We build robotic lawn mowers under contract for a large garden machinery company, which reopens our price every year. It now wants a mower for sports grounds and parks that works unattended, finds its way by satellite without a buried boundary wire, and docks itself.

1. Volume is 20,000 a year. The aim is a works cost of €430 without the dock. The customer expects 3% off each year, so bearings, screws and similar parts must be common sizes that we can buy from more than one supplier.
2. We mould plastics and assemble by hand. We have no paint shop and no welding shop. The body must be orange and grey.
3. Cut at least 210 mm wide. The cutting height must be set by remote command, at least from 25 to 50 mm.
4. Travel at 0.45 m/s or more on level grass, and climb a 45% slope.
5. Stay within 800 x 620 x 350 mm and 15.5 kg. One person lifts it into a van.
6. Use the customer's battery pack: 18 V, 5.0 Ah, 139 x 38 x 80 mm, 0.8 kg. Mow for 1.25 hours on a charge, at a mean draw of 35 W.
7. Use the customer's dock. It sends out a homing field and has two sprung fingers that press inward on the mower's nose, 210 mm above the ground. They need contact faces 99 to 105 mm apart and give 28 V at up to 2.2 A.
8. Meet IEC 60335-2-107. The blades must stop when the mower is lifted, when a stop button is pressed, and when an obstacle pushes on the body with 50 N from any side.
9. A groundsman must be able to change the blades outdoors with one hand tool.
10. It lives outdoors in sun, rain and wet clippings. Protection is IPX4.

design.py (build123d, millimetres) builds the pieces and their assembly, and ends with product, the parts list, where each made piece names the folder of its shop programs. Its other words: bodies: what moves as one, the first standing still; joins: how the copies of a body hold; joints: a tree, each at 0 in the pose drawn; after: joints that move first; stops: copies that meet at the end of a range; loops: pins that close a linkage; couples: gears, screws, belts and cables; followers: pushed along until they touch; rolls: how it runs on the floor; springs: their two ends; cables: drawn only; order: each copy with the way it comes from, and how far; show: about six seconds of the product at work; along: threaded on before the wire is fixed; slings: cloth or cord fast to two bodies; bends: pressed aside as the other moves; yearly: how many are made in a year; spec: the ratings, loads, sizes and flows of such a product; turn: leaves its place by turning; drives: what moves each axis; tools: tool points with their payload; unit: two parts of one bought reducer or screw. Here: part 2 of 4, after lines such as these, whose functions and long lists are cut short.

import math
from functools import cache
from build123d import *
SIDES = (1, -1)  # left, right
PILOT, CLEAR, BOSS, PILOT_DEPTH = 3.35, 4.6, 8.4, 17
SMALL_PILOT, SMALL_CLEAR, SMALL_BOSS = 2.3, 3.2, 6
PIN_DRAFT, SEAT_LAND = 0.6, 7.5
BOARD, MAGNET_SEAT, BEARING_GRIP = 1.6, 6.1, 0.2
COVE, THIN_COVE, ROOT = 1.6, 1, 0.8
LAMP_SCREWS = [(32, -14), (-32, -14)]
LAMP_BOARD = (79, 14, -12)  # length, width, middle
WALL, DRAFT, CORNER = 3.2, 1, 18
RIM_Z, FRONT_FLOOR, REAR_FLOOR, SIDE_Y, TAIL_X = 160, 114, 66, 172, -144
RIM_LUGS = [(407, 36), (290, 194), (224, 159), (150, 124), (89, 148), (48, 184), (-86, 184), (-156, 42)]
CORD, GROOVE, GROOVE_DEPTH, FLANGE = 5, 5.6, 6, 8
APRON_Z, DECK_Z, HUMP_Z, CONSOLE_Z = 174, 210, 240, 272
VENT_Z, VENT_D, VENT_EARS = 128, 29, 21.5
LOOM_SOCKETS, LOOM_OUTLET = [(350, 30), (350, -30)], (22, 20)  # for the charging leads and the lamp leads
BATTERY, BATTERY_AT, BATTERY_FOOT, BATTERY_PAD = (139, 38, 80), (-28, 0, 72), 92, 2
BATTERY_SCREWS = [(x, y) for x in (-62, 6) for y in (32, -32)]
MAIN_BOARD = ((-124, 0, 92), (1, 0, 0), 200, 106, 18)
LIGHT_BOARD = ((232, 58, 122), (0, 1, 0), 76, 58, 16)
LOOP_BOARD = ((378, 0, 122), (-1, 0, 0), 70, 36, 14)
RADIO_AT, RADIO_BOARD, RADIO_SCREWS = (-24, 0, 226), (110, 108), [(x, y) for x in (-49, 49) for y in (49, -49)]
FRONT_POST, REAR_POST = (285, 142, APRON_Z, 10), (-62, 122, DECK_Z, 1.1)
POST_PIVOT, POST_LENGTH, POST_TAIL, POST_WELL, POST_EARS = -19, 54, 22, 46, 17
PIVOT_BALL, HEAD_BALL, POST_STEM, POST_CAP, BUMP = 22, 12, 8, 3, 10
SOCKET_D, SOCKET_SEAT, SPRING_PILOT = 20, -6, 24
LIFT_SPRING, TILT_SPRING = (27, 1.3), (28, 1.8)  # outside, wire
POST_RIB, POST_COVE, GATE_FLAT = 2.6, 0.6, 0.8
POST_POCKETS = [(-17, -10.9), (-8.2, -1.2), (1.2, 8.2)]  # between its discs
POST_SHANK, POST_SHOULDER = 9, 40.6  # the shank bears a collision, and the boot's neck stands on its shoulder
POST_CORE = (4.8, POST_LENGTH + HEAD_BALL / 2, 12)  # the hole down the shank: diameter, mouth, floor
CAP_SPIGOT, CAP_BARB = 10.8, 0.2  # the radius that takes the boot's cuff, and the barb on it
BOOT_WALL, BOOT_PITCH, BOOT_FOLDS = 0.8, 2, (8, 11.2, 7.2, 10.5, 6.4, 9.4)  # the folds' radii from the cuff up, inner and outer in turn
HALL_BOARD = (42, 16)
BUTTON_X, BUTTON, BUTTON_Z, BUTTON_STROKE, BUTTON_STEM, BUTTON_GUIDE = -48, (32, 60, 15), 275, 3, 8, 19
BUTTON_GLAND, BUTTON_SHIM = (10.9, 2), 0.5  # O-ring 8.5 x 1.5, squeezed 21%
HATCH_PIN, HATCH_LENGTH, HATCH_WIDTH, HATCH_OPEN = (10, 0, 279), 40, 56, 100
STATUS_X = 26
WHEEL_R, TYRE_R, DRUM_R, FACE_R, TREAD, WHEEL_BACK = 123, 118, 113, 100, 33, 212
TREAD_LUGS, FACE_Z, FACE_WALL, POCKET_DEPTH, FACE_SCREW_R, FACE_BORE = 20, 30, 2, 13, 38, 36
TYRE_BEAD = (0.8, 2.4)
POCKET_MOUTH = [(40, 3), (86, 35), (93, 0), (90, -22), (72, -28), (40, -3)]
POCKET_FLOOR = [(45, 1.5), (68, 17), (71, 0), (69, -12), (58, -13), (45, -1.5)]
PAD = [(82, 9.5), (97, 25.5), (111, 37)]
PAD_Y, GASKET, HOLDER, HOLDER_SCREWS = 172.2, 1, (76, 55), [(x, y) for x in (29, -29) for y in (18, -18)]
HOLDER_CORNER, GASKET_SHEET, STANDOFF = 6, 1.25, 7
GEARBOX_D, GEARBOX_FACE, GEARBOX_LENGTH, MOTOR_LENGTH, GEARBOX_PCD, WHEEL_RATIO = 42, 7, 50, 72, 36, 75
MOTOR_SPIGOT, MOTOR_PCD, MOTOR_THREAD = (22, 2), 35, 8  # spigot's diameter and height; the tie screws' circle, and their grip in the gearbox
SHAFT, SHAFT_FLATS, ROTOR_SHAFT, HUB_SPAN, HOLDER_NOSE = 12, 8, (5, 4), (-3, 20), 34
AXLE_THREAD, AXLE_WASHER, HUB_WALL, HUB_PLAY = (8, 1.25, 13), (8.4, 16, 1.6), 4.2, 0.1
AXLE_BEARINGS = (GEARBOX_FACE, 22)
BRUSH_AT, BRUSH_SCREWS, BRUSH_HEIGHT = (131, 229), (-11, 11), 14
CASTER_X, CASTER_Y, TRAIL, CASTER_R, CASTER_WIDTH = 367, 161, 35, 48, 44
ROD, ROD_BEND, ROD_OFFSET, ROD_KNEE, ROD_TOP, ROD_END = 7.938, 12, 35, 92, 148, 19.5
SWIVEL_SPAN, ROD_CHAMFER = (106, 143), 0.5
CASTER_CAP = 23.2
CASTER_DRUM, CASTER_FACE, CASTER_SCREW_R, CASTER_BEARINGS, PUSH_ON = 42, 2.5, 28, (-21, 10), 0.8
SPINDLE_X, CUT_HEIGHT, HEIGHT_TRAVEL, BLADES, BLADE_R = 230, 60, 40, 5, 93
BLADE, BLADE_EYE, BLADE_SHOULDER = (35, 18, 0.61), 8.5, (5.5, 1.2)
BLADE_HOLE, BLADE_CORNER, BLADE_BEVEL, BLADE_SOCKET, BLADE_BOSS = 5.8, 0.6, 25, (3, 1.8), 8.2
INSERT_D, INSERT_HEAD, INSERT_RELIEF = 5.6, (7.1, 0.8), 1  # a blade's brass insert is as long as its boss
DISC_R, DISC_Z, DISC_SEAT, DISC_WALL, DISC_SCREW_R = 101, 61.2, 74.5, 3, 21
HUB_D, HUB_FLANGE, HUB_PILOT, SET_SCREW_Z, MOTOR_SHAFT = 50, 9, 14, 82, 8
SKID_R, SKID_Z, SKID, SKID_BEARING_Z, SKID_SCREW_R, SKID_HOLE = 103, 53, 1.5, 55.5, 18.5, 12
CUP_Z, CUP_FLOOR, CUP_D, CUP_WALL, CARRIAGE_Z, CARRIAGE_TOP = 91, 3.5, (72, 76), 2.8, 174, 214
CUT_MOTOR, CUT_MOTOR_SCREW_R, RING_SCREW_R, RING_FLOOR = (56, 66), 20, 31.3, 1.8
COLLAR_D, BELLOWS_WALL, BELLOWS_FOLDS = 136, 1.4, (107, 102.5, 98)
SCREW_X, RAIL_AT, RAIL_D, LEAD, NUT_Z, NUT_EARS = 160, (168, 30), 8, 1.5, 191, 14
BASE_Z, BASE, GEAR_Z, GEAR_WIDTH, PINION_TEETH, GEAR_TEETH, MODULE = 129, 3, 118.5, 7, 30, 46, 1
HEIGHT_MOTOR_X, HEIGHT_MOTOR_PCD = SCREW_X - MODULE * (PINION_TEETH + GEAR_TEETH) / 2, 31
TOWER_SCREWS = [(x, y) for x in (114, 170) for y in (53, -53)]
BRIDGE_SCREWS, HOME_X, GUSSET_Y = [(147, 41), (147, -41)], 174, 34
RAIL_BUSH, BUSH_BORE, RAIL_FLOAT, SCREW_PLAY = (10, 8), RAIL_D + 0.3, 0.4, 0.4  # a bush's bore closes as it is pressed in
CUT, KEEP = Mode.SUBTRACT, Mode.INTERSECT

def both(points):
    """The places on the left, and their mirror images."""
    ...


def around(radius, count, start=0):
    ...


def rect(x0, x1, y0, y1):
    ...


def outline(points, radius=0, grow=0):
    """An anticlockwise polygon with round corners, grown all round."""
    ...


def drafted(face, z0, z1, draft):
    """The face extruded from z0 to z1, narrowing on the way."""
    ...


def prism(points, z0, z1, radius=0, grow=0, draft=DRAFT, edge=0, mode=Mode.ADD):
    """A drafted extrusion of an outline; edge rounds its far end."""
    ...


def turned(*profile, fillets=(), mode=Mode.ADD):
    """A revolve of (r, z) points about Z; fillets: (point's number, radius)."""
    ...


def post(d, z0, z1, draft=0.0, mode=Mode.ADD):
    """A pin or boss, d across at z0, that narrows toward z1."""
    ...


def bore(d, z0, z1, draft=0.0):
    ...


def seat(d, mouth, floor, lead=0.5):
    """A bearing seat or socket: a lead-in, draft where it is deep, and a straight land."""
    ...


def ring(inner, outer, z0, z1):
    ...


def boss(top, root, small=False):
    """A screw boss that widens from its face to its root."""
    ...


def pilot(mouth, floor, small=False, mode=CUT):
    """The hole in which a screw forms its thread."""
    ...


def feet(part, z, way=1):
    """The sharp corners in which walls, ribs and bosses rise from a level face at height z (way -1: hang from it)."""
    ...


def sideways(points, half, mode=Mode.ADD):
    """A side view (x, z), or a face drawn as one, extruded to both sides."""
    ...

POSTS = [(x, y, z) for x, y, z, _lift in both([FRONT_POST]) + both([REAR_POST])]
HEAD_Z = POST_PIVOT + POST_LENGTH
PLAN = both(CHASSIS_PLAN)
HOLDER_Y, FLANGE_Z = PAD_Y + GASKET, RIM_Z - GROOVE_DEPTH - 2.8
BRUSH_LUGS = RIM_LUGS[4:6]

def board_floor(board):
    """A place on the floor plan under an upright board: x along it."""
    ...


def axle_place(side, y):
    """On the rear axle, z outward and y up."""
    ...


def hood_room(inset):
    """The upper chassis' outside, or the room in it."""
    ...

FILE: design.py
@cache
def upper_blank():
    """The upper chassis as moulded."""
    ears = [(side * POST_EARS, 0) for side in SIDES]
    guide = PIVOT_BALL / 2 + 0.15
    with BuildPart() as chassis:
        add(hood_room(0))
        prism(PLAN, RIM_Z, RIM_Z + 3, CORNER, grow=FLANGE)
        fillet(feet(chassis, RIM_Z + 3), COVE)
        with Locations(*both(RIM_LUGS)):
            post(11, RIM_Z, RIM_Z + 3, 1)
        add(drafted(outline(PLAN, CORNER, 4.3), RIM_Z, RIM_Z - 2.4, 3).cut(drafted(outline(PLAN, CORNER, 1.5), RIM_Z - 2.4, RIM_Z, 3)))  # tongue on the cord
        fillet(feet(chassis, RIM_Z, -1), ROOT)
        add(hood_room(WALL), mode=CUT)
        with Locations(*both(RIM_LUGS)):
            bore(CLEAR, RIM_Z, RIM_Z + 3)
        with Locations(*POSTS):
            floor = POST_PIVOT - POST_TAIL - 1  # the well is closed; its sensor reads through the floor
            post(2 * guide + 6.2, -1, POST_PIVOT - 10, 0.7)
            fillet([edge for z in (APRON_Z, DECK_Z) for edge in feet(chassis, z - WALL, -1) if edge.is_closed], COVE)
            post(22, POST_PIVOT, floor - 1.7, 0.7)
            with Locations(*ears):
                post(7.2, -1, -POST_WELL, 0.7)
                pilot(0, -19, small=True)
                pilot(-POST_WELL, 19 - POST_WELL, small=True)
            turned((0, 0), (guide + 0.3, 0), (guide + 0.06, POST_PIVOT), (0, POST_PIVOT), mode=CUT)
            with Locations((0, 0, POST_PIVOT)):
                Sphere(PIVOT_BALL / 2 + 0.12, mode=CUT)
            bore(17.3, POST_PIVOT, floor, 0.7)
        for board, ceiling, places in ((MAIN_BOARD, DECK_Z, (-1, 0, 1)), (LIGHT_BOARD, DECK_Z, SIDES), (LOOP_BOARD, APRON_Z, SIDES)):  # forks that keep the boards in their slots
            foot, _facing, width, height, _grip = board
            with Locations(*[board_floor(board) * Pos(k * (width / 2 - 8), 0) for k in places]):
                prism(rect(-1.4, 1.4, -5, 5), ceiling - 1, foot[2] + height - 4, draft=0.7)
                prism(rect(-3, 3, -1.4, 1.4), foot[2] + height - 4.1, foot[2] + height + 0.1, draft=7, mode=CUT)
        with Locations(*[(RADIO_AT[0] + x, y) for x, y in RADIO_SCREWS]):
            boss(RADIO_AT[2] + BOARD, HUMP_Z - 1, small=True)
            pilot(RADIO_AT[2] + BOARD, HUMP_Z - 2, small=True)
        with Locations(*LOOM_SOCKETS):
            bore(12.4, APRON_Z, APRON_Z - WALL, 1)
        with Locations((BUTTON_X, 0)):
            post(BUTTON_STEM + 5.6, CONSOLE_Z - 1, CONSOLE_Z - BUTTON_GUIDE, 0.7)
            bore(BUTTON_STEM + 0.9, CONSOLE_Z, CONSOLE_Z - BUTTON_GUIDE, PIN_DRAFT)
            bore(BUTTON_GLAND[0], CONSOLE_Z, CONSOLE_Z - BUTTON_GLAND[1], PIN_DRAFT)
            for side in SIDES:  # keep the button square
                prism(rect(-11, 11, side * 25.6 - 1, side * 25.6 + 1), CONSOLE_Z - 1, BUTTON_Z + 3)
        for side in SIDES:
            prism(rect(HATCH_PIN[0] - 4, HATCH_PIN[0] + 4, side * 23.3 - 2, side * 23.3 + 2), CONSOLE_Z - 1, HATCH_PIN[2] + 3)
        with Locations((STATUS_X, 0)):
            prism(rect(-3, 3, -18, 18), CONSOLE_Z, CONSOLE_Z - WALL, 2, mode=CUT)
        with Locations((-12, 0)):
            prism(rect(-1.5, 1.5, -8, 8), CONSOLE_Z, CONSOLE_Z - WALL, 1, mode=CUT)  # for the keypad's tail
    return chassis.part


def hatch_holes(d, half):
    """The hinge pin's hole, drilled after moulding."""
    return Location(HATCH_PIN, (90, 0, 0)) * Solid.make_cylinder(d / 2, 2 * half, Plane.XY.offset(-half))


def make_upper_chassis():
    with BuildPart() as chassis:
        add(upper_blank())
        add(hatch_holes(3.2, 30), mode=CUT)
    return chassis.part


def make_cord_seal():
    """Foam cord, laid round the rim's groove."""
    path = Pos(0, 0, RIM_Z - GROOVE_DEPTH + CORD / 2) * outline(PLAN, CORNER, GROOVE / 2 + 0.05).outer_wire()
    with BuildPart() as cord:
        with BuildSketch(Plane(path @ 0, z_dir=path % 0)):
            Circle(CORD / 2)
        sweep(path=path)
    return cord.part


def make_vent_grille():
    with BuildPart() as grille:
        turned((0, 8), (15.2, 8), (15, 1.5), (13.4, 1.5), (13.2, 6), (0, 6))
        prism(rect(-VENT_EARS - 4.5, VENT_EARS + 4.5, -4.5, 4.5), 8, 6, 4)
        with Locations(*[(side * VENT_EARS, 0) for side in SIDES]):
            bore(SMALL_CLEAR, 6, 8)
        with Locations((0, 0), *around(5, 6), *around(8.7, 6, 30)):
            prism(around(2, 6, 30), 8, 6, draft=2, mode=CUT)
    return grille.part


def make_battery_holder():
    """A saddle over the battery; z = 0 on its feet."""
    length, width, height = BATTERY
    top, half, foot = BATTERY_AT[2] + height + BATTERY_PAD - BATTERY_FOOT, width / 2 + 0.3, BATTERY_SCREWS[0][1] + 6
    with BuildPart() as holder:
        prism(rect(-42, 42, -half - 3.6, half + 3.6), 0, top + 2.5, edge=2.4)
        prism(rect(-42, 42, -foot, foot), 0, 3, 4)
        fillet(feet(holder, 3), COVE)
        sideways([(-42, -1), (42, -1), (35, top + 3), (-35, top + 3)], foot + 1, KEEP)  # the mould shuts off on these leaning ends
        prism(rect(-length / 2 - 3.3, length / 2 + 3.3, -11.3, 11.3), top - 8, top + 2.5, 3, draft=4)
        prism(rect(-length / 2 - 0.4, length / 2 + 0.4, -half - 1.1, half + 1.1), 0, top, edge=COVE, mode=CUT)
        prism(rect(-length / 2 - 0.4, length / 2 + 0.4, -14, 14), top - 8, top, edge=COVE, mode=CUT)
        with Locations(*[(x - BATTERY_AT[0], y) for x, y in BATTERY_SCREWS]):
            bore(CLEAR, 0, 3)
    return holder.part


# ---------------------------------------------------------------- posts that carry the shell
def post_lever():
    """A lever with a round shank that tilts on its ribbed pivot ball."""
    with BuildPart() as lever:
        post(POST_STEM, -POST_TAIL, POST_LENGTH)
        post(POST_SHANK, 0, POST_SHOULDER)
        Sphere(PIVOT_BALL / 2, rotation=(0, 0, 90))
        with Locations((0, 0, POST_LENGTH)):
            Sphere(HEAD_BALL / 2, rotation=(0, 0, 90))
        for low, high in POST_POCKETS:
            with Locations(Plane.YZ, Plane((0, 0, 0), x_dir=(0, -1, 0), z_dir=(-1, 0, 0))):
                for side in SIDES:
                    prism(rect(side * POST_RIB / 2, side * 13, low, high), 12, POST_RIB / 2, POST_COVE + 0.3, edge=POST_COVE, mode=CUT)
        split(bisect_by=Plane.YZ.offset(PIVOT_BALL / 2 - GATE_FLAT), keep=Keep.BOTTOM)  # the gate's vestige stays inside the ball's sphere
    return lever.part


def make_post():
    """A magnet in its tail moves over a Hall sensor."""
    with BuildPart() as lever:
        add(post_lever())
        bore(MAGNET_SEAT, -POST_TAIL, -POST_TAIL + 3)
        bore(*POST_CORE, PIN_DRAFT)
    return lever.part


POST_TILT = math.asin(BUMP / POST_LENGTH)
CAP_SHOULDER, CAP_CATCH, CAP_TOP = POST_CAP + 1.5, POST_CAP + 3, POST_CAP + 4


def cap_cone(z):
    """The radius at height z of the cone on which a leaning post's shank stops."""
    return (z - POST_PIVOT) * math.tan(POST_TILT) + POST_SHANK / 2 / math.cos(POST_TILT) + 0.1


def post_cap(lift):
    """Closes a post's well, seats its spring and boot, and ends its tilt and lift."""
    lip, pilot_r, spigot = cap_cone(0) - 0.2, SPRING_PILOT / 2, CAP_SPIGOT
    spring, stop = TILT_SPRING[0] / 2, POST_PIVOT + lift + math.sqrt((PIVOT_BALL / 2) ** 2 - lip ** 2) + 0.1
    with BuildPart() as cap:
        prism([(POST_EARS + 9, 0), (0, spring + 6), (-POST_EARS - 9, 0), (0, -spring - 6)], 0, POST_CAP, 4.5)
        turned((0, stop), (PIVOT_BALL / 2 - 0.2, stop), (PIVOT_BALL / 2, 0), (pilot_r, 0), (pilot_r - 0.2, CAP_SHOULDER), (spigot + CAP_BARB, CAP_SHOULDER),
               (spigot, CAP_SHOULDER + CAP_BARB), (spigot, CAP_CATCH), (spigot + CAP_BARB, CAP_CATCH + CAP_BARB), (spigot, CAP_TOP), (0, CAP_TOP))
        turned((0, stop), (lip, stop), (cap_cone(0), 0), (cap_cone(CAP_SHOULDER), CAP_SHOULDER), (cap_cone(CAP_TOP) + 0.2, CAP_TOP), (0, CAP_TOP), mode=CUT)  # the thin spigot stays clear of the shank
        with Locations(*[(side * POST_EARS, 0) for side in SIDES]):
            bore(SMALL_CLEAR, 0, POST_CAP)
    return cap.part


def make_lift_cap():
    return post_cap(FRONT_POST[3])


def make_tilt_cap():
    return post_cap(REAR_POST[3])


def make_post_boot():
    """A bellows that follows the post's lift and tilt; its cuff is stretched 6% behind the cap's barb, and its neck on the stem."""
    half, bend, cuff, neck = BOOT_WALL / 2, BOOT_PITCH / 2, CAP_SPIGOT - 0.6, POST_STEM / 2 - 0.25
    rim, last = max(BOOT_FOLDS), POST_PIVOT + POST_SHOULDER + half
    first, turns = last - BOOT_PITCH * len(BOOT_FOLDS), [r + bend * (-1) ** k for k, r in enumerate(BOOT_FOLDS)]
    with BuildPart() as boot:
        with BuildSketch(Plane.YZ):
            with BuildLine():
                for by in (half, -half):
                    wall = FilletPolyline((rim + by, CAP_SHOULDER), (rim + by, first + by), (BOOT_FOLDS[0] + bend, first + by), radius=bend + by)
                    for k, (r, onward) in enumerate(zip(turns, [*turns[1:], neck])):
                        z, way = first + k * BOOT_PITCH, (-1) ** k
                        fold = ThreePointArc(wall @ 1, (BOOT_FOLDS[k] + by, z + bend), (r, z + BOOT_PITCH - way * by))
                        wall = Line(fold @ 1, (onward, (fold @ 1).Y))
                Line((rim - half, CAP_SHOULDER), (rim + half, CAP_SHOULDER))
                Line((neck, last - half), (neck, last + half))
            make_face()
        revolve(axis=Axis.Z)
        turned((cuff, CAP_SHOULDER), (rim, CAP_SHOULDER), (rim, CAP_CATCH + rim - cuff), (cuff, CAP_CATCH))
        ring(2 * neck, POST_STEM + 2.4, last, last + 2.6)
    return boot.part


POST_SPRING_LENGTH = HEAD_Z + SOCKET_SEAT - 2.5 - POST_CAP


def coil(outer, wire, length):
    with BuildPart() as spring:
        ring(outer - 2 * wire, outer, 0, length)
    return spring.part


def make_lift_spring():
    """Soft, so that the shell's nose rests on its posts with 12 N to spare."""
    return coil(*LIFT_SPRING, POST_SPRING_LENGTH)


def make_tilt_spring():
    """Stiff and preloaded: on a 45% slope the shell moves 2 mm, and a collision counts from 4.5 mm, about 30 N."""
    return coil(*TILT_SPRING, POST_SPRING_LENGTH)


# ---------------------------------------------------------------- controls in the well
BUTTON_SPRING = (12, 1.1, BUTTON_Z + BUTTON[2] - 2.2 - CONSOLE_Z - BUTTON_SHIM)  # outside, wire, fitted length


def make_button_spring():
    return coil(*BUTTON_SPRING)


def make_stop_button():
    length, width, height = BUTTON
    with BuildPart() as button:
        prism(rect(-length / 2, length / 2, -width / 2, width / 2), 0, height, 4, draft=4, edge=2.8)
        prism(rect(-length / 2 + 2.2, length / 2 - 2.2, -width / 2 + 2.2, width / 2 - 2.2), 0, height - 2.2, 2.4, draft=4, edge=THIN_COVE, mode=CUT)
        foot = CONSOLE_Z - BUTTON_GUIDE - BUTTON_Z
        post(BUTTON_STEM + 0.9, height - 1, foot, PIN_DRAFT)
        pilot(foot, height - 2.2)
    return button.part


def hatch_blank():
    """The smoked hatch over the keypad; its hinge is the Y axis."""
    drop, half = CONSOLE_Z - HATCH_PIN[2], HATCH_WIDTH / 2
    with BuildPart() as hatch:
        prism(rect(-HATCH_LENGTH, 4, -half, half), drop, 7.5, 3, edge=2)
        prism(rect(-HATCH_LENGTH + 2, 8, -half + 2, half - 2), drop, 5.6, 1.5, edge=THIN_COVE, mode=CUT)
        sideways([(-6.3, drop - 1), (9, drop - 1), (9, 1.5), (4.5, -1.5), (1.5, -4.6), (-6, -4.6)], half + 1, CUT)
    return hatch.part


def make_hatch():
    with BuildPart() as hatch:
        add(hatch_blank())
        add(Pos(-Vector(HATCH_PIN)) * hatch_holes(3.1, 40), mode=CUT)
    return hatch.part


def make_status_lens():
    with BuildPart() as lens:
        prism(rect(-4.5, 4.5, -20, 20), 0, 9, 3, draft=3, edge=2)
        prism(rect(-3, 3, -18, 18), 0, -3, 2)
        prism(rect(-1.6, 1.6, -16.5, 16.5), -3, 7, 1, mode=CUT)
    return lens.part


# ---------------------------------------------------------------- drive wheels
SPOKES, PADS = (30, 150, 270), (90, 210, 330)  # the long spokes, and the short ones that end at a pad


def flatted(d, across, z0, z1, draft=0.0, mode=Mode.ADD):
    """A round with two flats."""
    with BuildSketch() as section:
        Circle(d / 2)
        Rectangle(across, 2 * d, mode=KEEP)
    add(drafted(section.face(), z0, z1, draft), mode=mode)


def make_wheel():
    low, high = HUB_SPAN
    with BuildPart() as wheel:
        turned((0, 0), (DRUM_R - TYRE_BEAD[0], 0), (DRUM_R - TYRE_BEAD[0], TYRE_BEAD[1]), (DRUM_R, TYRE_BEAD[1]), (DRUM_R - 0.3, FACE_Z), (DRUM_R - 3, FACE_Z), (DRUM_R - 3.4, 3), (0, 3))
        for root, end in ((0, low), (3, high)):  # the hub's wall follows its bore
            prism(rect(-SHAFT_FLATS / 2, SHAFT_FLATS / 2, -SHAFT / 2, SHAFT / 2), root, end, 3.8, grow=HUB_WALL, draft=PIN_DRAFT)
        turned((FACE_R - 3.2, 2), (FACE_R - 0.6, 2), (FACE_R - 0.9, FACE_Z - FACE_WALL), (FACE_R - 2.9, FACE_Z - FACE_WALL))  # bears the face
        fillet(feet(wheel, 3), COVE)
        with PolarLocations(0, 6, 30):
            prism(rect(8, FACE_R - 2, -1.1, 1.1), 2, 13, draft=0.7)
        with Locations(*around(FACE_SCREW_R, 3, SPOKES[0])):
            boss(FACE_Z - FACE_WALL, 2, small=True)
            pilot(FACE_Z - FACE_WALL, 5, small=True)
        fillet(feet(wheel, 3), ROOT)
        flatted(SHAFT + HUB_PLAY, SHAFT_FLATS + HUB_PLAY, low, high, mode=CUT)  # straight, so that the flats bear over their length
        with PolarLocations(DRUM_R - 1.5, 3, PADS[0]):
            prism(rect(-3, 3, -12.2, 12.2), FACE_Z, FACE_Z - 5, draft=2, mode=CUT)  # keys the tyre
    return wheel.part


def make_tyre():
    """Six catches snap behind the wheel's drum."""
    middle, bore_r, bead_r = TREAD / 2, DRUM_R - 0.15, DRUM_R - TYRE_BEAD[0]
    with BuildPart() as tyre:
        turned((bore_r, 0), (TYRE_R - 0.3, 0), (TYRE_R, middle), (TYRE_R - 0.3, TREAD - 1), (TYRE_R - 1.3, TREAD), (FACE_R + 1, TREAD), (FACE_R + 0.3, FACE_Z), (bore_r - 0.3, FACE_Z))
        for end, start in ((TREAD - 1.5, 270), (1, 270 + 180 / TREAD_LUGS)):
            with PolarLocations(0, TREAD_LUGS, start):
                prism([(TYRE_R - 2, -3.2), (WHEEL_R, -2.2), (WHEEL_R, 2.2), (TYRE_R - 2, 3.2)], middle, end, draft=0.7)
        with PolarLocations(0, 6):
            sideways([(bore_r + 0.5, 0), (bore_r + 0.5, TYRE_BEAD[1]), (bead_r, TYRE_BEAD[1]), (bore_r + 0.1, 0)], 4)
        with BuildSketch() as pad:
            Polygon(*both([*PAD, (TYRE_R, PAD[-1][1])]), align=None)
            Circle(TYRE_R - 0.8, mode=KEEP)
        with PolarLocations(0, 3, PADS[0]):
            add(drafted(pad.face(), FACE_Z, TREAD + 2, 8))
            prism(rect(DRUM_R - 3.4, DRUM_R + 1, -12, 12), FACE_Z, FACE_Z - 4.8, draft=2)
    return tyre.part


def pocket(grow, top, floor):
    """One hollow between two spokes."""
    with BuildPart() as hollow:
        for points, z in ((POCKET_MOUTH, top), (POCKET_FLOOR, floor)):
            points = [(v.X, v.Y) for v in (outline(points, 0, grow).vertices().sort_by_distance((*p, 0))[0] for p in points)]
            with BuildSketch(Plane.XY.offset(z)):
                with BuildLine():
                    ThreePointArc(*points[1:4])
                    Polyline(*points[3:], *points[:2])
                make_face()
        loft(ruled=True)
    return hollow.part


def make_wheel_face():
    def six(solid):
        return [Rot(0, 0, spoke - 30 * side) * (solid if side > 0 else solid.mirror(Plane.XZ)) for spoke in SPOKES for side in SIDES]

    back = FACE_Z - FACE_WALL
    with BuildPart() as face:
        turned((FACE_BORE / 2 + 0.1, back), (FACE_R, back), (FACE_R - 0.5, FACE_Z), (FACE_BORE / 2 + 0.15, FACE_Z))
        add(six(pocket(1.2, back, FACE_Z - POCKET_DEPTH - FACE_WALL)))
        fillet(feet(face, back, -1), THIN_COVE)
        hollow = pocket(0, FACE_Z, FACE_Z - POCKET_DEPTH)
        add(six(hollow.fillet(THIN_COVE, hollow.edges() - hollow.edges().group_by(Axis.Z)[-1])), mode=CUT)
        with Locations(*around(FACE_SCREW_R, 3, SPOKES[0])):
            bore(SMALL_CLEAR, back, FACE_Z)
    return face.part


def make_hub_cap():
    """z = 0 on the wheel's face."""
    spigot, lug = FACE_BORE / 2, [(24, 14), (45, 7), (45, -7), (24, -14)]
    with BuildPart() as cap:
        turned((0, 0), (33, 0), (31, 3), (24.5, 8.5), (0, 9), fillets=[(3, 2)])
        with PolarLocations(0, 3, SPOKES[0]):
            prism(lug, 0, 6, 2.5, draft=14)
        turned((0, 0), (30.8, 0), (29.6, 1.9), (24, 6.6), (0, 7), mode=CUT)
        with PolarLocations(0, 3, SPOKES[0]):
            prism(lug, 0, 4, 3, grow=-2, draft=10, mode=CUT)
        turned((spigot - 1.7, 7.5), (spigot + 0.15, 7.5), (spigot, -FACE_WALL), (spigot + 0.7, -FACE_WALL), (spigot - 0.5, -5), (spigot - 1.5, -5))  # snaps into the face
    return cap.part


# ---------------------------------------------------------------- wheel drives
HOLDER_PLATE = rect(-HOLDER[0] / 2, HOLDER[0] / 2, -HOLDER[1] / 2, HOLDER[1] / 2)
MOTOR_SCREWS, MOTOR_FACE = around(MOTOR_PCD / 2, 4, 45), GEARBOX_FACE - GEARBOX_LENGTH
GASKET_Z, GASKET_HOLES = -(GASKET + GASKET_SHEET) / 2, [(GEARBOX_D + 2, 0, 0), *((STANDOFF + 0.6, x, y) for x, y in HOLDER_SCREWS)]


def make_motor_holder():
    inner, outer = AXLE_BEARINGS
    with BuildPart() as holder:
        prism(HOLDER_PLATE, 0, 20, HOLDER_CORNER)
        prism(HOLDER_PLATE, 20, 3, HOLDER_CORNER, grow=-2.8, mode=CUT)
        fillet(feet(holder, 3), THIN_COVE)
        turned((0, 2), (GEARBOX_D / 2 + 4, 2), (GEARBOX_D / 2 + 4, 3), (GEARBOX_D / 2 + 2.5, 3), (GEARBOX_D / 2 + 2.4, GEARBOX_FACE + 3), (0, GEARBOX_FACE + 3), fillets=[(3, THIN_COVE)])
        post(29.6, GEARBOX_FACE + 2, HOLDER_NOSE, 0.7)
        with Locations(*HOLDER_SCREWS):
            boss(16, 2)
            post(STANDOFF, 0, -GASKET)  # limits the gasket's squeeze to 20%
            pilot(-GASKET, 13.5)
        bore(GEARBOX_D + 0.3, 0, GEARBOX_FACE, 0.7)
        seat(24 - BEARING_GRIP, inner, inner + 6)
        bore(25.25, HOLDER_NOSE, outer + 6, 1.5)
        seat(24 - BEARING_GRIP, outer + 6, outer, 0.3)
        bore(21.4, inner, outer, 1)
        with Locations(*around(GEARBOX_PCD / 2, 4, 45)):
            bore(3.4, GEARBOX_FACE, GEARBOX_FACE + 3)
    return holder.part


def make_gasket():
    """Drawn at its free thickness."""
    with BuildPart() as gasket:
        prism(HOLDER_PLATE, GASKET_Z, GASKET_Z + GASKET_SHEET, HOLDER_CORNER, draft=0)
        for d, x, y in GASKET_HOLES:
            with Locations((x, y)):
                bore(d, -2, 1)
    return gasket.part


def make_gearbox():
    """Ring housing of a three-stage planetary gearbox."""
    back = GEARBOX_FACE - GEARBOX_LENGTH
    with BuildPart() as housing:
        turned((8.5, GEARBOX_FACE), (GEARBOX_D / 2 - 0.5, GEARBOX_FACE), (GEARBOX_D / 2, GEARBOX_FACE - 0.5), (GEARBOX_D / 2, back), (4, back), (4, back + 4), (15.2, back + 4), (15.2, GEARBOX_FACE - 3), (8.5, GEARBOX_FACE - 3))
        with Locations(*around(GEARBOX_PCD / 2, 4, 45)):
            bore(3, GEARBOX_FACE, GEARBOX_FACE - 8)
        seat(MOTOR_SPIGOT[0] + 0.04, back, back + MOTOR_SPIGOT[1] + 0.2)
        with Locations(*MOTOR_SCREWS):
            bore(3, back, back + MOTOR_THREAD + 2)
    return housing.part


def make_gearbox_output():
    """Its planet carrier and the axle, with two flats and an M8 end."""
    back, hub = GEARBOX_FACE - GEARBOX_LENGTH, [WHEEL_BACK - HOLDER_Y + z for z in HUB_SPAN]
    r, tip = AXLE_THREAD[0] / 2, hub[1] + AXLE_THREAD[2]
    with BuildPart() as output:
        turned((5, back + 4.2), (15, back + 4.2), (15, GEARBOX_FACE - 3.2), (7.5, GEARBOX_FACE - 3.2), (7.5, GEARBOX_FACE), (SHAFT / 2 + 0.005, GEARBOX_FACE), (SHAFT / 2 + 0.005, hub[0]), (0, hub[0]), (0, back + 14), (5, back + 14))
        flatted(SHAFT, SHAFT_FLATS, hub[0], hub[1] - 0.2)
        turned((0, hub[1] - 0.2), (r, hub[1] - 0.2), (r, tip), (r - 0.7, tip + 0.7), (0, tip + 0.7))
    return output.part


def make_gearbox_input():
    """Its sun wheel, bonded on the flats of the motor's shaft."""
    back = GEARBOX_FACE - GEARBOX_LENGTH
    with BuildPart() as sun:
        post(9, back + 4.5, back + 13)
        flatted(*(size + 0.04 for size in ROTOR_SHAFT), back + 4.5, back + 13, mode=CUT)
    return sun.part


def make_wheel_motor():
    """Its spigot centres it in the gearbox, and four tie screws hold it there."""
    front, spigot, nose = MOTOR_FACE, MOTOR_SPIGOT[0] / 2, MOTOR_FACE + MOTOR_SPIGOT[1]
    with BuildPart() as stator:
        back = front - MOTOR_LENGTH
        turned((2.55, nose), (spigot, nose), (spigot, front), (20.5, front), (20.5, back), (0, back), (0, back + 4), (2.55, back + 4), (2.55, back + 12), (10.4, back + 12), (10.4, front - 8), (2.55, front - 8))
        with Locations(*MOTOR_SCREWS):
            bore(3.4, back, front)
    return stator.part


def make_wheel_rotor():
    front = GEARBOX_FACE - GEARBOX_LENGTH
    with BuildPart() as rotor:
        post(ROTOR_SHAFT[0], front - MOTOR_LENGTH + 4.1, front + 4.5)
        flatted(*ROTOR_SHAFT, front + 4.5, front + 13)
        post(20, front - MOTOR_LENGTH + 12.1, front - 8.1)
    return rotor.part

def make_left_brush_arm():
    """Lies on two rim lugs and holds the brush against the tread; z = 0 on the lugs."""
    (x0, y0), (x1, y1), (x, y) = *BRUSH_LUGS, BRUSH_AT
    with BuildPart() as arm:
        prism([(x1 - 7, y1 - 7), (x1 + 26, y1 - 7), (x0 - 8, y0 - 5), (x0 + 7, y0 - 9), (x + 11, y - 40), (x + 6, y - 18), (x + 6, y + 19), (x - 6, y + 19), (x - 6, y - 24), (x1 - 7, y1 + 10)], 0, 3, 3)
        prism([(x0 + 8, y0 + 10), (x + 5, y - 38), (x + 3, y - 22), (x + 0.6, y - 22), (x + 2.6, y - 38.5), (x0 + 6.3, y0 + 11.7)], 2, 10)
        with Locations(*BRUSH_LUGS):
            bore(CLEAR, 0, 3)
        with Locations(*[(x, y + k) for k in BRUSH_SCREWS]):
            bore(SMALL_CLEAR, 0, 3)
    return arm.part


def make_right_brush_arm():
    with BuildPart() as arm:
        add(mirror(make_left_brush_arm(), Plane.XZ, mode=Mode.PRIVATE))
    return arm.part


def make_wheel_brush():
    with BuildPart() as brush:
        prism(rect(-5, 5, -17, 17), 0, -BRUSH_HEIGHT, 1, draft=0)
        with Locations(*[(0, y) for y in BRUSH_SCREWS]):
            bore(SMALL_PILOT, 0, -9)
    return brush.part


def make_bristles():
    """A row of tufts that sweeps the tyre's lugs."""
    with BuildPart() as row:
        prism(rect(-6, -5, -16, 16), 1.4 - BRUSH_HEIGHT, 2.6 - BRUSH_HEIGHT, draft=0)
        with GridLocations(0, 3.6, 1, 9):
            prism(rect(-12, -5.5, -1.3, 1.3), 1.4 - BRUSH_HEIGHT, 2.6 - BRUSH_HEIGHT, draft=0)
    return row.part


# ---------------------------------------------------------------- casters
def rod_corners():
    """The rod's centre line from the top of its stem; the wheel's outer face is toward +y."""
    return [(0, 0, ROD_TOP), (0, 0, ROD_KNEE), (0, -ROD_OFFSET, ROD_KNEE), (-TRAIL, -ROD_OFFSET, CASTER_R), (-TRAIL, ROD_END, CASTER_R)]


def caster_rod(side):
    with BuildPart() as rod:
        with BuildLine():
            FilletPolyline(*[(x, side * y, z) for x, y, z in rod_corners()], radius=ROD_BEND)
        with BuildSketch(Plane.XY.offset(ROD_TOP)):
            Circle(ROD / 2)
        sweep()
        chamfer(rod.faces().filter_by(GeomType.PLANE).edges(), ROD_CHAMFER)
    return rod.part


def make_left_caster_rod():
    return caster_rod(1)


def make_right_caster_rod():
    return caster_rod(-1)


def caster_half(way):
    """A dished half of the hub, with the seat of its bearing."""
    face, drum = way * CASTER_WIDTH / 2, CASTER_DRUM
    back, shoulder = face - way * CASTER_FACE, CASTER_BEARINGS[1] if way > 0 else CASTER_BEARINGS[0] + 7
    turned((0, face), (CASTER_R - 3.5, face), (CASTER_R - 1.8, back), (drum + 0.1, back), (drum - 0.2, 0), (drum - 2.4, 0), (drum - 2.8, back), (13.8, back), (13.6, shoulder - way * 2), (0, shoulder - way * 2), fillets=[(1, 1.5)])
    seat(22 - BEARING_GRIP, shoulder + way * (7 if way > 0 else 8), shoulder, 0.4)
    bore(18, shoulder, shoulder - way * 2)


def make_outer_caster_half():
    with BuildPart() as half:
        caster_half(1)
        bore(CASTER_CAP, CASTER_WIDTH / 2, CASTER_BEARINGS[1] + 7, 1.5)
        with Locations(*around(CASTER_SCREW_R, 3)):
            boss(-3, CASTER_WIDTH / 2 - 1)
            pilot(-3, CASTER_WIDTH / 2 - CASTER_FACE)
    return half.part


def make_inner_caster_half():
    face = -CASTER_WIDTH / 2
    with BuildPart() as half:
        caster_half(-1)
        with Locations(*around(CASTER_SCREW_R, 3)):
            post(13.6, face + 1, -0.5, 1)
            bore(9.4, face, -6, 1)
            bore(CLEAR, -6, -3)
            bore(BOSS + 0.3, 0, -3)
    return half.part


def make_caster_tyre():
    half = CASTER_WIDTH / 2 - CASTER_FACE
    with BuildSketch(Plane.YZ) as section:
        with BuildLine():
            ThreePointArc((CASTER_R - 2, -half), (CASTER_R, 0), (CASTER_R - 2, half))
            Polyline((CASTER_R - 2, half), (CASTER_DRUM - 0.05, half), (CASTER_DRUM - 0.35, 0), (CASTER_DRUM - 0.05, -half), (CASTER_R - 2, -half))
        make_face()
    with BuildPart() as grooves:
        revolve(Pos(0, 0.5) * section.sketch, Axis.Z, 1.2)
        revolve(Pos(0, -0.5) * section.sketch, Axis.Z, 1.2, mode=CUT)
    with BuildPart() as tyre:
        revolve(section.sketch, Axis.Z)
        with PolarLocations(0, 15, 6):
            add(grooves.part, mode=CUT)
    return tyre.part


def make_caster_cap():
    face, r = CASTER_WIDTH / 2, CASTER_CAP / 2 + 0.3
    with BuildPart() as cap:
        turned((0, face), (r, face), (r - 0.08, face - 3), (r - 0.7, face - 3.8), (r - 2, face - 3.8), (r - 2.1, face - 1.5), (0, face - 1.5))
    return cap.part


# ---------------------------------------------------------------- cutting unit, about the spindle
BLADE_Z = DISC_Z - BLADE_SHOULDER[1]
HUB_Z = DISC_SEAT + DISC_WALL
HUB_TOP = HUB_Z + HUB_FLANGE
MOTOR_Z = CUP_Z + CUP_FLOOR
SKID_BEARINGS = (SKID_BEARING_Z, SKID_BEARING_Z + 9.5)
SKID_TOP = SKID_BEARINGS[1] + 8
NUT_SCREWS = [(SCREW_X, side * NUT_EARS) for side in SIDES]
RING_SCREWS = around(RING_SCREW_R, 3, 60)
BRIDGE_Z, HOME_Z = CARRIAGE_TOP + 0.1, CARRIAGE_TOP + 11
BLADE_OUTLINE = both([(BLADE[0] - BLADE_EYE, BLADE[1] / 2), (-BLADE_EYE + 5, BLADE[1] / 2), (-BLADE_EYE, BLADE[1] / 2 - 4)])
SKID_HOLES = [(26, 0, 0), *((SMALL_CLEAR, x, y) for x, y in around(SKID_SCREW_R, 3)), *((SKID_HOLE, x, y) for x, y in around(BLADE_R, 3, 60))]  # the outer three reach the blade screws


def make_blade():
    _length, width, thick = BLADE
    with BuildPart() as blade:
        prism(BLADE_OUTLINE, 0, thick, BLADE_CORNER, draft=0)
        bore(BLADE_HOLE, 0, thick)
        for side in SIDES:
            with BuildSketch(Plane.YZ.offset(-BLADE_EYE - 1)):
                Polygon((side * width / 2, 0), (side * (width / 2 + 1), 0), (side * (width / 2 + 1), 1), (side * (width / 2 - 1 / math.tan(math.radians(BLADE_BEVEL))), 1), align=None)
            extrude(amount=BLADE[0] + 2, dir=(1, 0, 0), mode=CUT)
    return blade.part


M4_BLANK, BLADE_THREAD = 3.55, (0.7, 7.5)


def blade_screw_profile(thread):
    """Head down; z = 0 where the shoulder bears on the insert."""
    (d, high), (start, tip) = BLADE_SHOULDER, BLADE_THREAD
    return [(0, -high - 2.4), (3.9, -high - 2.4), (4.5, -high - 1.6), (4.5, -high), (d / 2, -high), (d / 2, 0), (M4_BLANK / 2, 0), (M4_BLANK / 2, start), (thread / 2, start), (thread / 2, tip), (0, tip)]


def make_blade_screw():
    with BuildPart() as screw:
        profile, (key, depth) = blade_screw_profile(4), BLADE_SOCKET
        turned(*profile)
        prism(around(key / math.sqrt(3), 6), profile[0][1], profile[0][1] + depth, draft=0, mode=CUT)
    return screw.part


def make_blade_disc():
    top = DISC_Z + DISC_WALL
    with BuildPart() as disc:
        turned((HUB_PILOT / 2 + 0.05, DISC_SEAT), (33, DISC_SEAT), (62, DISC_Z), (DISC_R, DISC_Z), (DISC_R - 0.2, top + 4), (DISC_R - 2.6, top + 4), (DISC_R - 2.8, top), (63, top), (34, HUB_Z), (HUB_PILOT / 2 + 0.1, HUB_Z))
        with Locations(*around(BLADE_R, BLADES)):
            post(11.6, DISC_Z + 1, DISC_Z + BLADE_BOSS, 1)
            bore(INSERT_D, DISC_Z, DISC_Z + BLADE_BOSS)  # for the insert
        with PolarLocations(0, BLADES):
            prism(rect(52, BLADE_R - 4, -1.1, 1.1), DISC_Z + 6, DISC_Z + 6.9)
            add(extrude(Plane.XZ * outline([(52, DISC_Z + 6.5), (62.5, DISC_Z + 1.5), (BLADE_R - 4, DISC_Z + 1.5), (BLADE_R - 4, DISC_Z + 6.5)]), 1.1, both=True, mode=Mode.PRIVATE))
        with Locations(*around(DISC_SCREW_R, 3, 60)):
            bore(4.5, DISC_SEAT, HUB_Z)
    return disc.part


HUB_PROFILE = [(0, SKID_BEARING_Z + 0.2), (4.5, SKID_BEARING_Z + 0.2), (5, SKID_BEARING_Z + 0.7), (5, SKID_TOP), (HUB_PILOT / 2, SKID_TOP), (HUB_PILOT / 2, HUB_Z), (HUB_D / 2 - 0.5, HUB_Z), (HUB_D / 2, HUB_Z + 0.5), (HUB_D / 2, HUB_TOP), (0, HUB_TOP)]
HUB_BORE, HUB_BORE_DEPTH, HUB_TAP, HUB_DRILL = MOTOR_SHAFT + 0.02, 10, 11, 13


def make_disc_hub():
    top, foot, r = HUB_TOP, HUB_PROFILE[0][1], HUB_BORE / 2
    with BuildPart() as hub:
        turned(*HUB_PROFILE)
        turned((0, top), (r + 0.5, top), (r, top - 0.5), (r, top - HUB_BORE_DEPTH), (0, top - HUB_BORE_DEPTH - 0.6 * r), mode=CUT)
        turned((0, foot), (2, foot), (2, foot + HUB_TAP), (1.65, foot + HUB_TAP), (1.65, foot + HUB_DRILL), (0, foot + HUB_DRILL + 1), mode=CUT)
        with Locations(*around(DISC_SCREW_R, 3, 60)):
            bore(4, HUB_Z, top)
        with Locations(Plane((0, 0, SET_SCREW_Z), z_dir=(1, 0, 0))):
            bore(5, 0, HUB_D / 2 + 1)
    return hub.part


def make_skid_housing():
    foot = SKID_Z + SKID
    with BuildPart() as housing:
        post(32, foot, foot + 12, 1)
        post(30.6, foot + 12, SKID_TOP, 1)
        seat(26 - BEARING_GRIP, foot, SKID_BEARINGS[0] + 8)
        seat(26 - BEARING_GRIP, SKID_TOP, SKID_BEARINGS[1])
        bore(24, foot, SKID_TOP, 3)
        with Locations(*around(SKID_SCREW_R, 3)):
            post(6.8, foot, foot + 12, 1)
            pilot(foot, foot + 10, small=True)
    return housing.part


def make_skid_plate():
    with BuildPart() as plate:
        with BuildSketch():
            Circle(SKID_R)
            for d, x, y in SKID_HOLES:
                with Locations((x, y)):
                    Circle(d / 2, mode=CUT)
        extrude(amount=SKID)
    return plate.part


def make_skid_cap():
    with BuildPart() as cap:
        turned((0, SKID_Z - 5), (13.5, SKID_Z - 5), (15, SKID_Z - 2.2), (23, SKID_Z - 2.2), (24, SKID_Z), (12.9, SKID_Z), (12.8, SKID_BEARING_Z), (11, SKID_BEARING_Z), (10.8, SKID_Z - 3), (0, SKID_Z - 3))
        with Locations(*around(SKID_SCREW_R, 3)):
            bore(SMALL_CLEAR, SKID_Z - 3, SKID_Z)
    return cap.part


def make_cutting_motor():
    d, length = CUT_MOTOR
    with BuildPart() as stator:
        turned((4.05, 0), (d / 2, 0), (d / 2, length - 3), (d / 2 - 3, length), (11, length), (9, length + 4), (4.05, length + 4), (4.05, length - 8), (14.4, length - 8), (14.4, 10), (4.05, 10))
        with Locations(*around(CUT_MOTOR_SCREW_R, 3)):
            bore(4, 0, 8)
    return stator.part


def make_cutting_rotor():
    with BuildPart() as rotor:
        post(MOTOR_SHAFT, HUB_Z - MOTOR_Z, CUT_MOTOR[1] + 8)
        post(28, 10.1, CUT_MOTOR[1] - 8.1)
        prism(rect(MOTOR_SHAFT / 2 - 0.5, 5, -5, 5), HUB_Z - MOTOR_Z, HUB_Z - MOTOR_Z + 9, draft=0, mode=CUT)  # flat for the set screw
    return rotor.part


def make_motor_cup():
    """Holds the cutting motor, and slides on the tower's rails."""
    low, high = (d / 2 for d in CUP_D)
    rail_x, screw_x = RAIL_AT[0] - SPINDLE_X, SCREW_X - SPINDLE_X
    with BuildPart() as cup:
        turned((0, CUP_Z), (low, CUP_Z), (high, CARRIAGE_Z), (high + 1.8, CARRIAGE_Z), (high + 1.75, CARRIAGE_Z + 1), (high, CARRIAGE_Z + 2.5), (high - 0.2, CARRIAGE_Z + 12), (0, CARRIAGE_Z + 12), fillets=[(2, COVE)])
        prism([(-20, 30), (screw_x - 10, 30), (screw_x - 10, -30), (-20, -30)], CARRIAGE_Z, CARRIAGE_Z + 3)
        with BuildPart(mode=Mode.PRIVATE) as cheeks:
            for side in SIDES:
                prism(rect(rail_x, -21, side * RAIL_AT[1] - 1.8, side * RAIL_AT[1] + 1.8), CARRIAGE_Z, CARRIAGE_TOP, draft=0.7)
            sideways([(rail_x + 8, CARRIAGE_TOP + 1), (-20, CARRIAGE_Z + 9), (-20, CARRIAGE_TOP + 1)], 40, CUT)
        add(cheeks.part)
        with Locations(*[(rail_x, side * RAIL_AT[1]) for side in SIDES]):
            post(RAIL_D + 7.4, CARRIAGE_Z, CARRIAGE_TOP, 1)
            bore(RAIL_D + 1.2, CARRIAGE_Z, CARRIAGE_TOP, 0.7)
            seat(RAIL_BUSH[0] - 0.14, CARRIAGE_Z, CARRIAGE_Z + RAIL_BUSH[1])
            seat(RAIL_BUSH[0] - 0.14, CARRIAGE_TOP, CARRIAGE_TOP - RAIL_BUSH[1])
        with Locations(*[(screw_x, y) for _x, y in NUT_SCREWS]):
            boss(NUT_Z, CARRIAGE_Z + 1, small=True)
            pilot(NUT_Z, CARRIAGE_Z + 3, small=True)
        with Locations((HOME_X - SPINDLE_X, 0)):  # carries the home magnet
            post(9.6, CARRIAGE_Z + 1, CARRIAGE_TOP - 1, 0.7)
            bore(MAGNET_SEAT, CARRIAGE_TOP - 1, CARRIAGE_TOP - 4)
            bore(5.4, CARRIAGE_Z, CARRIAGE_TOP - 7, 0.7)
        fillet(feet(cup, CARRIAGE_Z + 3), THIN_COVE)
        with Locations((screw_x, 0)):
            bore(13, CARRIAGE_Z, CARRIAGE_Z + 3)
        turned((0, MOTOR_Z), (low - CUP_WALL, MOTOR_Z), (high - CUP_WALL + 0.3, CARRIAGE_Z + 12), (0, CARRIAGE_Z + 12), fillets=[(1, COVE)], mode=CUT)
        turned((CUT_MOTOR[0] / 2 + 0.1, MOTOR_Z), (CUT_MOTOR[0] / 2 + 2.3, MOTOR_Z), (CUT_MOTOR[0] / 2 + 2.1, MOTOR_Z + 8), (CUT_MOTOR[0] / 2 + 0.3, MOTOR_Z + 8))  # centres the motor
        with Locations(*RING_SCREWS):
            post(5.8, MOTOR_Z, MOTOR_Z + 7, 1)
            pilot(CUP_Z, MOTOR_Z + 5, small=True)
        bore(MOTOR_SHAFT + 1, CUP_Z, MOTOR_Z, 1)  # a V-ring V-8S runs on the floor round it
        with Locations(*around(CUT_MOTOR_SCREW_R, 3)):
            bore(4.5, CUP_Z, MOTOR_Z, 1)
    return cup.part


def bellows_side(by):
    """One side of the bellows' wall, from the collar down to the cup."""
    upper, middle, lower = BELLOWS_FOLDS
    collar, cup, half = COLLAR_D / 2 + BELLOWS_WALL / 2 - 0.1, CUP_D[0] / 2 + BELLOWS_WALL / 2 - 0.1, (upper - middle) / 2
    line, arc = Edge.make_line, Edge.make_three_point_arc
    return [
        line((collar + by, FRONT_FLOOR - ROOT), (collar + by, upper - by)), line((collar + by, upper - by), (50, upper - by)),
        arc((50, upper - by), (50 - half + by, upper - half), (50, middle + by)), line((50, middle + by), (collar, middle + by)),
        arc((collar, middle + by), (collar + half + by, middle - half), (collar, lower - by)), line((collar, lower - by), (cup + by, lower - by)),
        line((cup + by, lower - by), (cup + by, CUP_Z + 0.2)),
    ]


def bellows_section():
    outer, inner = bellows_side(BELLOWS_WALL / 2), bellows_side(-BELLOWS_WALL / 2)
    return Plane.YZ * Face(Wire([*outer, *inner, Edge.make_line(outer[0] @ 0, inner[0] @ 0), Edge.make_line(outer[-1] @ 1, inner[-1] @ 1)]))


def make_bellows():
    with BuildPart() as bellows:
        revolve(bellows_section(), Axis.Z)
    return bellows.part


def make_bellows_ring():
    """Screwed under the cup, it squeezes the bellows' neck."""
    hole, neck, foot, top = RING_SCREW_R - 4, CUP_D[0] / 2 + BELLOWS_WALL - 0.3, CUP_Z - RING_FLOOR, BELLOWS_FOLDS[2] - 1
    with BuildPart() as clamp:
        turned((hole, foot), (neck + 1.9, foot), (neck + 2.1, top), (neck + 0.6, top), (neck + 0.1, top - 0.8), (neck, CUP_Z), (hole, CUP_Z))
        with Locations(*RING_SCREWS):
            bore(SMALL_CLEAR, foot, CUP_Z)
    return clamp.part


# ---------------------------------------------------------------- height drive
def rail_seats(mouth, floor):
    """The left rail is located; the right one floats sideways, so that the cup doesn't bind."""
    r = RAIL_D / 2 + 0.06
    with Locations(RAIL_AT):
        seat(2 * r, mouth, floor)
    with Locations((RAIL_AT[0], -RAIL_AT[1])):
        prism(rect(-r, r, -r - RAIL_FLOAT, r + RAIL_FLOAT), floor, mouth, RAIL_D / 2 - 0.3, draft=-PIN_DRAFT, mode=CUT)


def make_tower():
    top, back = BASE_Z + BASE, HEIGHT_MOTOR_X + 20.2
    with BuildPart() as tower:
        prism(rect(101, 183, -60, 60), BASE_Z, top, 6)
        prism(rect(back, 180, -44.5, 44.5), top - 1, BRIDGE_Z, 2.4, draft=0.6)
        prism(rect(back + 2.9, 190, -41.6, 41.6), BRIDGE_Z, top, 2, draft=0.6, mode=CUT)
        with Locations(*BRIDGE_SCREWS):
            boss(BRIDGE_Z, top - 1)
        fillet(tower.edges(Select.NEW).filter_by_position(Axis.Z, top + 1, BRIDGE_Z - 1), COVE)
        with BuildPart(mode=Mode.PRIVATE) as gussets:
            for side in SIDES:
                prism(rect(104, back + 2, side * GUSSET_Y - 1.8, side * GUSSET_Y + 1.8), top - 1, 200, draft=0.6)
            sideways([(103, top + 3), (back + 5, 201), (103, 201)], 50, CUT)
        add(gussets.part)
        fillet(tower.edges(Select.NEW).filter_by_position(Axis.Z, top + 1, 190), COVE)
        fillet(feet(tower, top), COVE - 0.2)
        with Locations(*BRIDGE_SCREWS):
            pilot(BRIDGE_Z, BRIDGE_Z - PILOT_DEPTH)
            bore(7, BASE_Z, BRIDGE_Z - PILOT_DEPTH - 3, 0.8)
        with Locations(*both([RAIL_AT])):
            post(RAIL_D + 5.4, top, BASE_Z - 9, 1)
            post(RAIL_D + 5, top - 1, CARRIAGE_Z - HEIGHT_TRAVEL - 0.1, 1)
        rail_seats(CARRIAGE_Z - HEIGHT_TRAVEL, BASE_Z - 7)
        with Locations(*TOWER_SCREWS):
            bore(CLEAR, BASE_Z, top)
        with Locations((SCREW_X, 0)):
            bore(8.3, BASE_Z, top)
        with Locations((HEIGHT_MOTOR_X, 0)):
            bore(12.2, BASE_Z, top)
            with Locations(*around(HEIGHT_MOTOR_PCD / 2, 2, 90)):
                bore(3.4, BASE_Z, top)
    return tower.part


def make_bridge():
    top = BRIDGE_Z + 3
    with BuildPart() as bridge:
        prism(rect(140, 183, -48, 48), BRIDGE_Z, top, 6)
        with Locations(*both([RAIL_AT])):
            post(RAIL_D + 5, top - 1, top + 7, 1)
        rail_seats(BRIDGE_Z, top + 5.3)
        with Locations((SCREW_X, 0)):
            post(11, top - 1, top + 7, 1)
            seat(6.3, BRIDGE_Z, top + 4 + SCREW_PLAY)  # takes the screw's upward thrust
        with Locations(*[(HOME_X, side * POST_EARS) for side in SIDES]):
            boss(HOME_Z, top - 1, small=True)
            pilot(HOME_Z, BRIDGE_Z + 1.2, small=True)
        with Locations(*BRIDGE_SCREWS):
            bore(CLEAR, BRIDGE_Z, top)
    return bridge.part


LEAD_SCREW = [(0, GEAR_Z), (3.5, GEAR_Z), (4, GEAR_Z + 0.5), (4, BASE_Z + BASE), (5, BASE_Z + BASE), (5, NUT_Z + 9), (3, NUT_Z + 11), (3, BRIDGE_Z + 6.5), (2.5, BRIDGE_Z + 7), (0, BRIDGE_Z + 7)]


def make_lead_screw():
    with BuildPart() as screw:
        turned(*LEAD_SCREW)
    return screw.part


def lead_nut(hole, draft=0):
    """z = 0 under its ears."""
    with BuildPart() as nut:
        prism([(9.2, 0), (0, NUT_EARS + 12), (-9.2, 0), (0, -NUT_EARS - 12)], 0, 3, 3.5)
        post(16, 0, -12, 1)
        bore(hole, -12, 3, draft)
        with Locations(*[(0, y) for _x, y in NUT_SCREWS]):
            bore(SMALL_CLEAR, 0, 3)
    return nut.part


def make_lead_nut():
    return lead_nut(10)


def spur(teeth, backlash=0.15):
    """An involute spur gear's outline, 20 degrees, with a tooth on +X."""
    pitch = MODULE * teeth / 2
    base, root, tip = pitch * math.cos(math.radians(20)), pitch - 1.25 * MODULE, pitch + MODULE
    involute = lambda r: math.tan(a := math.acos(min(base / r, 1))) - a
    half = lambda r: (math.pi * MODULE / 2 - backlash) / (2 * pitch) + involute(pitch) - involute(r)
    at = lambda r, a: (r * math.cos(a), r * math.sin(a))
    edges, radii = [], [root + (tip - root) * k / 4 for k in range(5)]
    for k in range(teeth):
        turn, step = 2 * math.pi * k / teeth, 2 * math.pi / teeth
        rise, fall = [at(r, turn - half(r)) for r in radii], [at(r, turn + half(r)) for r in reversed(radii)]
        edges += [Edge.make_spline([Vector(p) for p in rise]), Edge.make_line(rise[-1], fall[0]), Edge.make_spline([Vector(p) for p in fall]), Edge.make_line(fall[-1], at(root, turn + step - half(root)))]
    return Face(Wire(edges))


def gear(teeth, hub_top):
    """A toothed rim on a web and a hub."""
    add(drafted(spur(teeth), 0, GEAR_WIDTH, 0))
    turned((6.5, GEAR_WIDTH), (6.7, 3), (teeth * MODULE / 2 - 3.8, 3), (teeth * MODULE / 2 - 3.6, GEAR_WIDTH), mode=CUT)
    post(13, GEAR_WIDTH, hub_top, 1)


def make_screw_gear():
    with BuildPart() as wheel:
        gear(GEAR_TEETH, BASE_Z - GEAR_Z - 2 * SCREW_PLAY)
        bore(9.2, BASE_Z - GEAR_Z, GEAR_WIDTH + 1, 1)
        seat(7.9, GEAR_WIDTH + 1, 0, 0.3)
    return wheel.part


def make_pinion():
    with BuildPart() as pinion:
        gear(PINION_TEETH, GEAR_WIDTH + 1)
        flatted(5.88, 4.9, 0, GEAR_WIDTH + 1, mode=CUT)
    return pinion.part


def make_height_motor():
    """z = 0 on the tower's base."""
    with BuildPart() as case:
        turned((3.05, -BASE), (6, -BASE), (6, 0), (18.5, 0), (18.5, 27), (14, 27), (14, 60), (5, 60), (5, 63), (0, 63), (0, 12), (5.2, 12), (5.2, 6), (3.05, 6))
        with Locations(*around(HEIGHT_MOTOR_PCD / 2, 2, 90)):
            bore(3, 0, 7)
    return case.part


def make_height_shaft():
    foot = GEAR_Z - BASE_Z - BASE
    with BuildPart() as shaft:
        flatted(6, 5, foot, foot + GEAR_WIDTH + 1)
        post(6, foot + GEAR_WIDTH + 1, 7)
        post(10, 6.1, 11.9)
    return shaft.part


# ---------------------------------------------------------------- bare circuit boards
def board(x0, x1, y0, y1, holes=(), d=SMALL_CLEAR):
    with BuildPart() as laminate:
        with BuildSketch():
            add(outline(rect(x0, x1, y0, y1)))
            for hole in holes:
                with Locations(hole):
                    Circle(d / 2, mode=CUT)
        extrude(amount=BOARD)
    return laminate.part


def upright_edges(card):
    return -card[2] / 2, card[2] / 2, 0, card[3]


RADIO_EDGES = (-RADIO_BOARD[0] / 2, RADIO_BOARD[0] / 2, -RADIO_BOARD[1] / 2, RADIO_BOARD[1] / 2)
HALL_EDGES, HALL_HOLES = (-HALL_BOARD[0] / 2, HALL_BOARD[0] / 2, -HALL_BOARD[1] / 2, HALL_BOARD[1] / 2), [(side * POST_EARS, 0) for side in SIDES]
LAMP_EDGES = (-LAMP_BOARD[0] / 2, LAMP_BOARD[0] / 2, LAMP_BOARD[2] - LAMP_BOARD[1] / 2, LAMP_BOARD[2] + LAMP_BOARD[1] / 2)


def make_main_board():
    return board(*upright_edges(MAIN_BOARD))


def make_light_board():
    return board(*upright_edges(LIGHT_BOARD))


def make_loop_board():
    return board(*upright_edges(LOOP_BOARD))


def make_radio_board():
    return board(*RADIO_EDGES, RADIO_SCREWS)


def make_hall_board():
    return board(*HALL_EDGES, HALL_HOLES)


def make_lamp_board():
    return board(*LAMP_EDGES, LAMP_SCREWS, CLEAR)


# ---------------------------------------------------------------- bought parts
def revolved(*profile):
    with BuildPart() as part:
        turned(*profile)
    return part.part


def annulus(inner, outer, height):
    with BuildPart() as part:
        ring(inner, outer, 0, height)
    return part.part


def pan_screw(d, length, head, height, tip):
    """A pan head screw with a hexalobular recess; tip: the point's length and diameter."""
    with BuildPart() as screw:
        turned((0, -length), (tip[1] / 2, -length), (d / 2, tip[0] - length), (d / 2, 0), (head / 2, 0), (head / 2, 0.5 * height), (0.32 * head, height), (0, height))
        prism(around(0.42 * d, 6), height, 0.45 * height, draft=0, mode=CUT)
    return screw.part


def bearing(inner, outer, width):
    """Its inner and its outer ring."""
    race = inner + 0.32 * (outer - inner)
    return annulus(inner, race, width), annulus(race + 0.1, outer, width)


def hex_nut(d, across, height):
    with BuildPart() as nut:
        prism(around(across / math.sqrt(3), 6), 0, height, draft=0)
        bore(d, 0, height)
    return nut.part


def make_blade_insert():
    """z = 0 on its end, where the blade screw's shoulder seats."""
    head, top = INSERT_HEAD[0], BLADE_BOSS + INSERT_HEAD[1]
    with BuildPart() as insert:
        post(INSERT_D, 0, BLADE_BOSS)
        post(head, BLADE_BOSS, top)
        bore(4, 0, top)
        bore(4.1, 0, INSERT_RELIEF)
    return insert.part


def make_axle_nut():
    with BuildPart() as nut:
        add(hex_nut(AXLE_THREAD[0], 13, 6.8))
        turned((0, 6.8), (6.1, 6.8), (5.2, 9.2), (0, 9.2))
        bore(AXLE_THREAD[0], 0, 9.2)
    return nut.part


def block(length, width, height, radius):
    with BuildPart() as part:
        prism(rect(-length / 2, length / 2, -width / 2, width / 2), 0, height, radius, draft=0)
    return part.part


SWITCH_GASKET = 0.8  # squeezed from 1


def make_main_switch():
    """For the standard 19 x 12.7 cut-out; two barbs hold it behind the floor."""
    barb = -WALL - SWITCH_GASKET
    with BuildPart() as switch:
        prism(rect(-9.4, 9.4, -6.25, 6.25), 0, -11, draft=0)
        sideways([(-10.1, barb), (10.1, barb), (9.4, barb - 4), (-9.4, barb - 4)], 3)
        prism(rect(-3.9, 3.9, -2.4, 2.4), -11, -17.1, draft=0)
        prism(rect(-10.5, 10.5, -7.5, 7.5), 0, 2, draft=0)
        sideways([(-8.3, 2), (8.3, 2), (8.3, 5.1), (-8.3, 3)], 5)
    return switch.part


def make_switch_gasket():
    with BuildPart() as gasket:
        prism(rect(-10.9, 10.9, -7.9, 7.9), 0, -1, 0.5, draft=0)
        prism(rect(-9.4, 9.4, -6.25, 6.25), 0, -1, draft=0, mode=CUT)
    return gasket.part


def make_loom_plug():
    """An angled plug; z = 0 on the chassis."""
    reach, height = LOOM_OUTLET
    with BuildPart() as angled:
        post(15, 3, height + 6)
        with Locations(Plane((0, 0, height), z_dir=(1, 0, 0))):
            post(10, 0, reach, 2)
        bore(12, 3, 12.5)
    return angled.part


def o_ring(inner, cord):
    with BuildPart() as seal:
        Torus((inner + cord) / 2, cord / 2)
    return seal.part


def make_stop_switch():
    """Its body, with the guide of its plunger."""
    with BuildPart() as switch:
        prism(rect(-9, 9, -6, 6), 0, 10, 1, draft=0)
        bore(4.2, 10, 1)
    return switch.part


# ---------------------------------------------------------------- places
DOWN, UP = Rot(180, 0, 0), (0, 0, 1)
SPINDLE = Pos(SPINDLE_X, 0, 0)
DRIVES, WHEELS = [axle_place(side, HOLDER_Y) for side in SIDES], [axle_place(side, WHEEL_BACK) for side in SIDES]
SWIVELS = [Pos(CASTER_X, side * CASTER_Y, 0) for side in SIDES]
CASTERS = [Location(Plane((CASTER_X - TRAIL, side * CASTER_Y, CASTER_R), x_dir=(1, 0, 0), z_dir=(0, side, 0))) for side in SIDES]
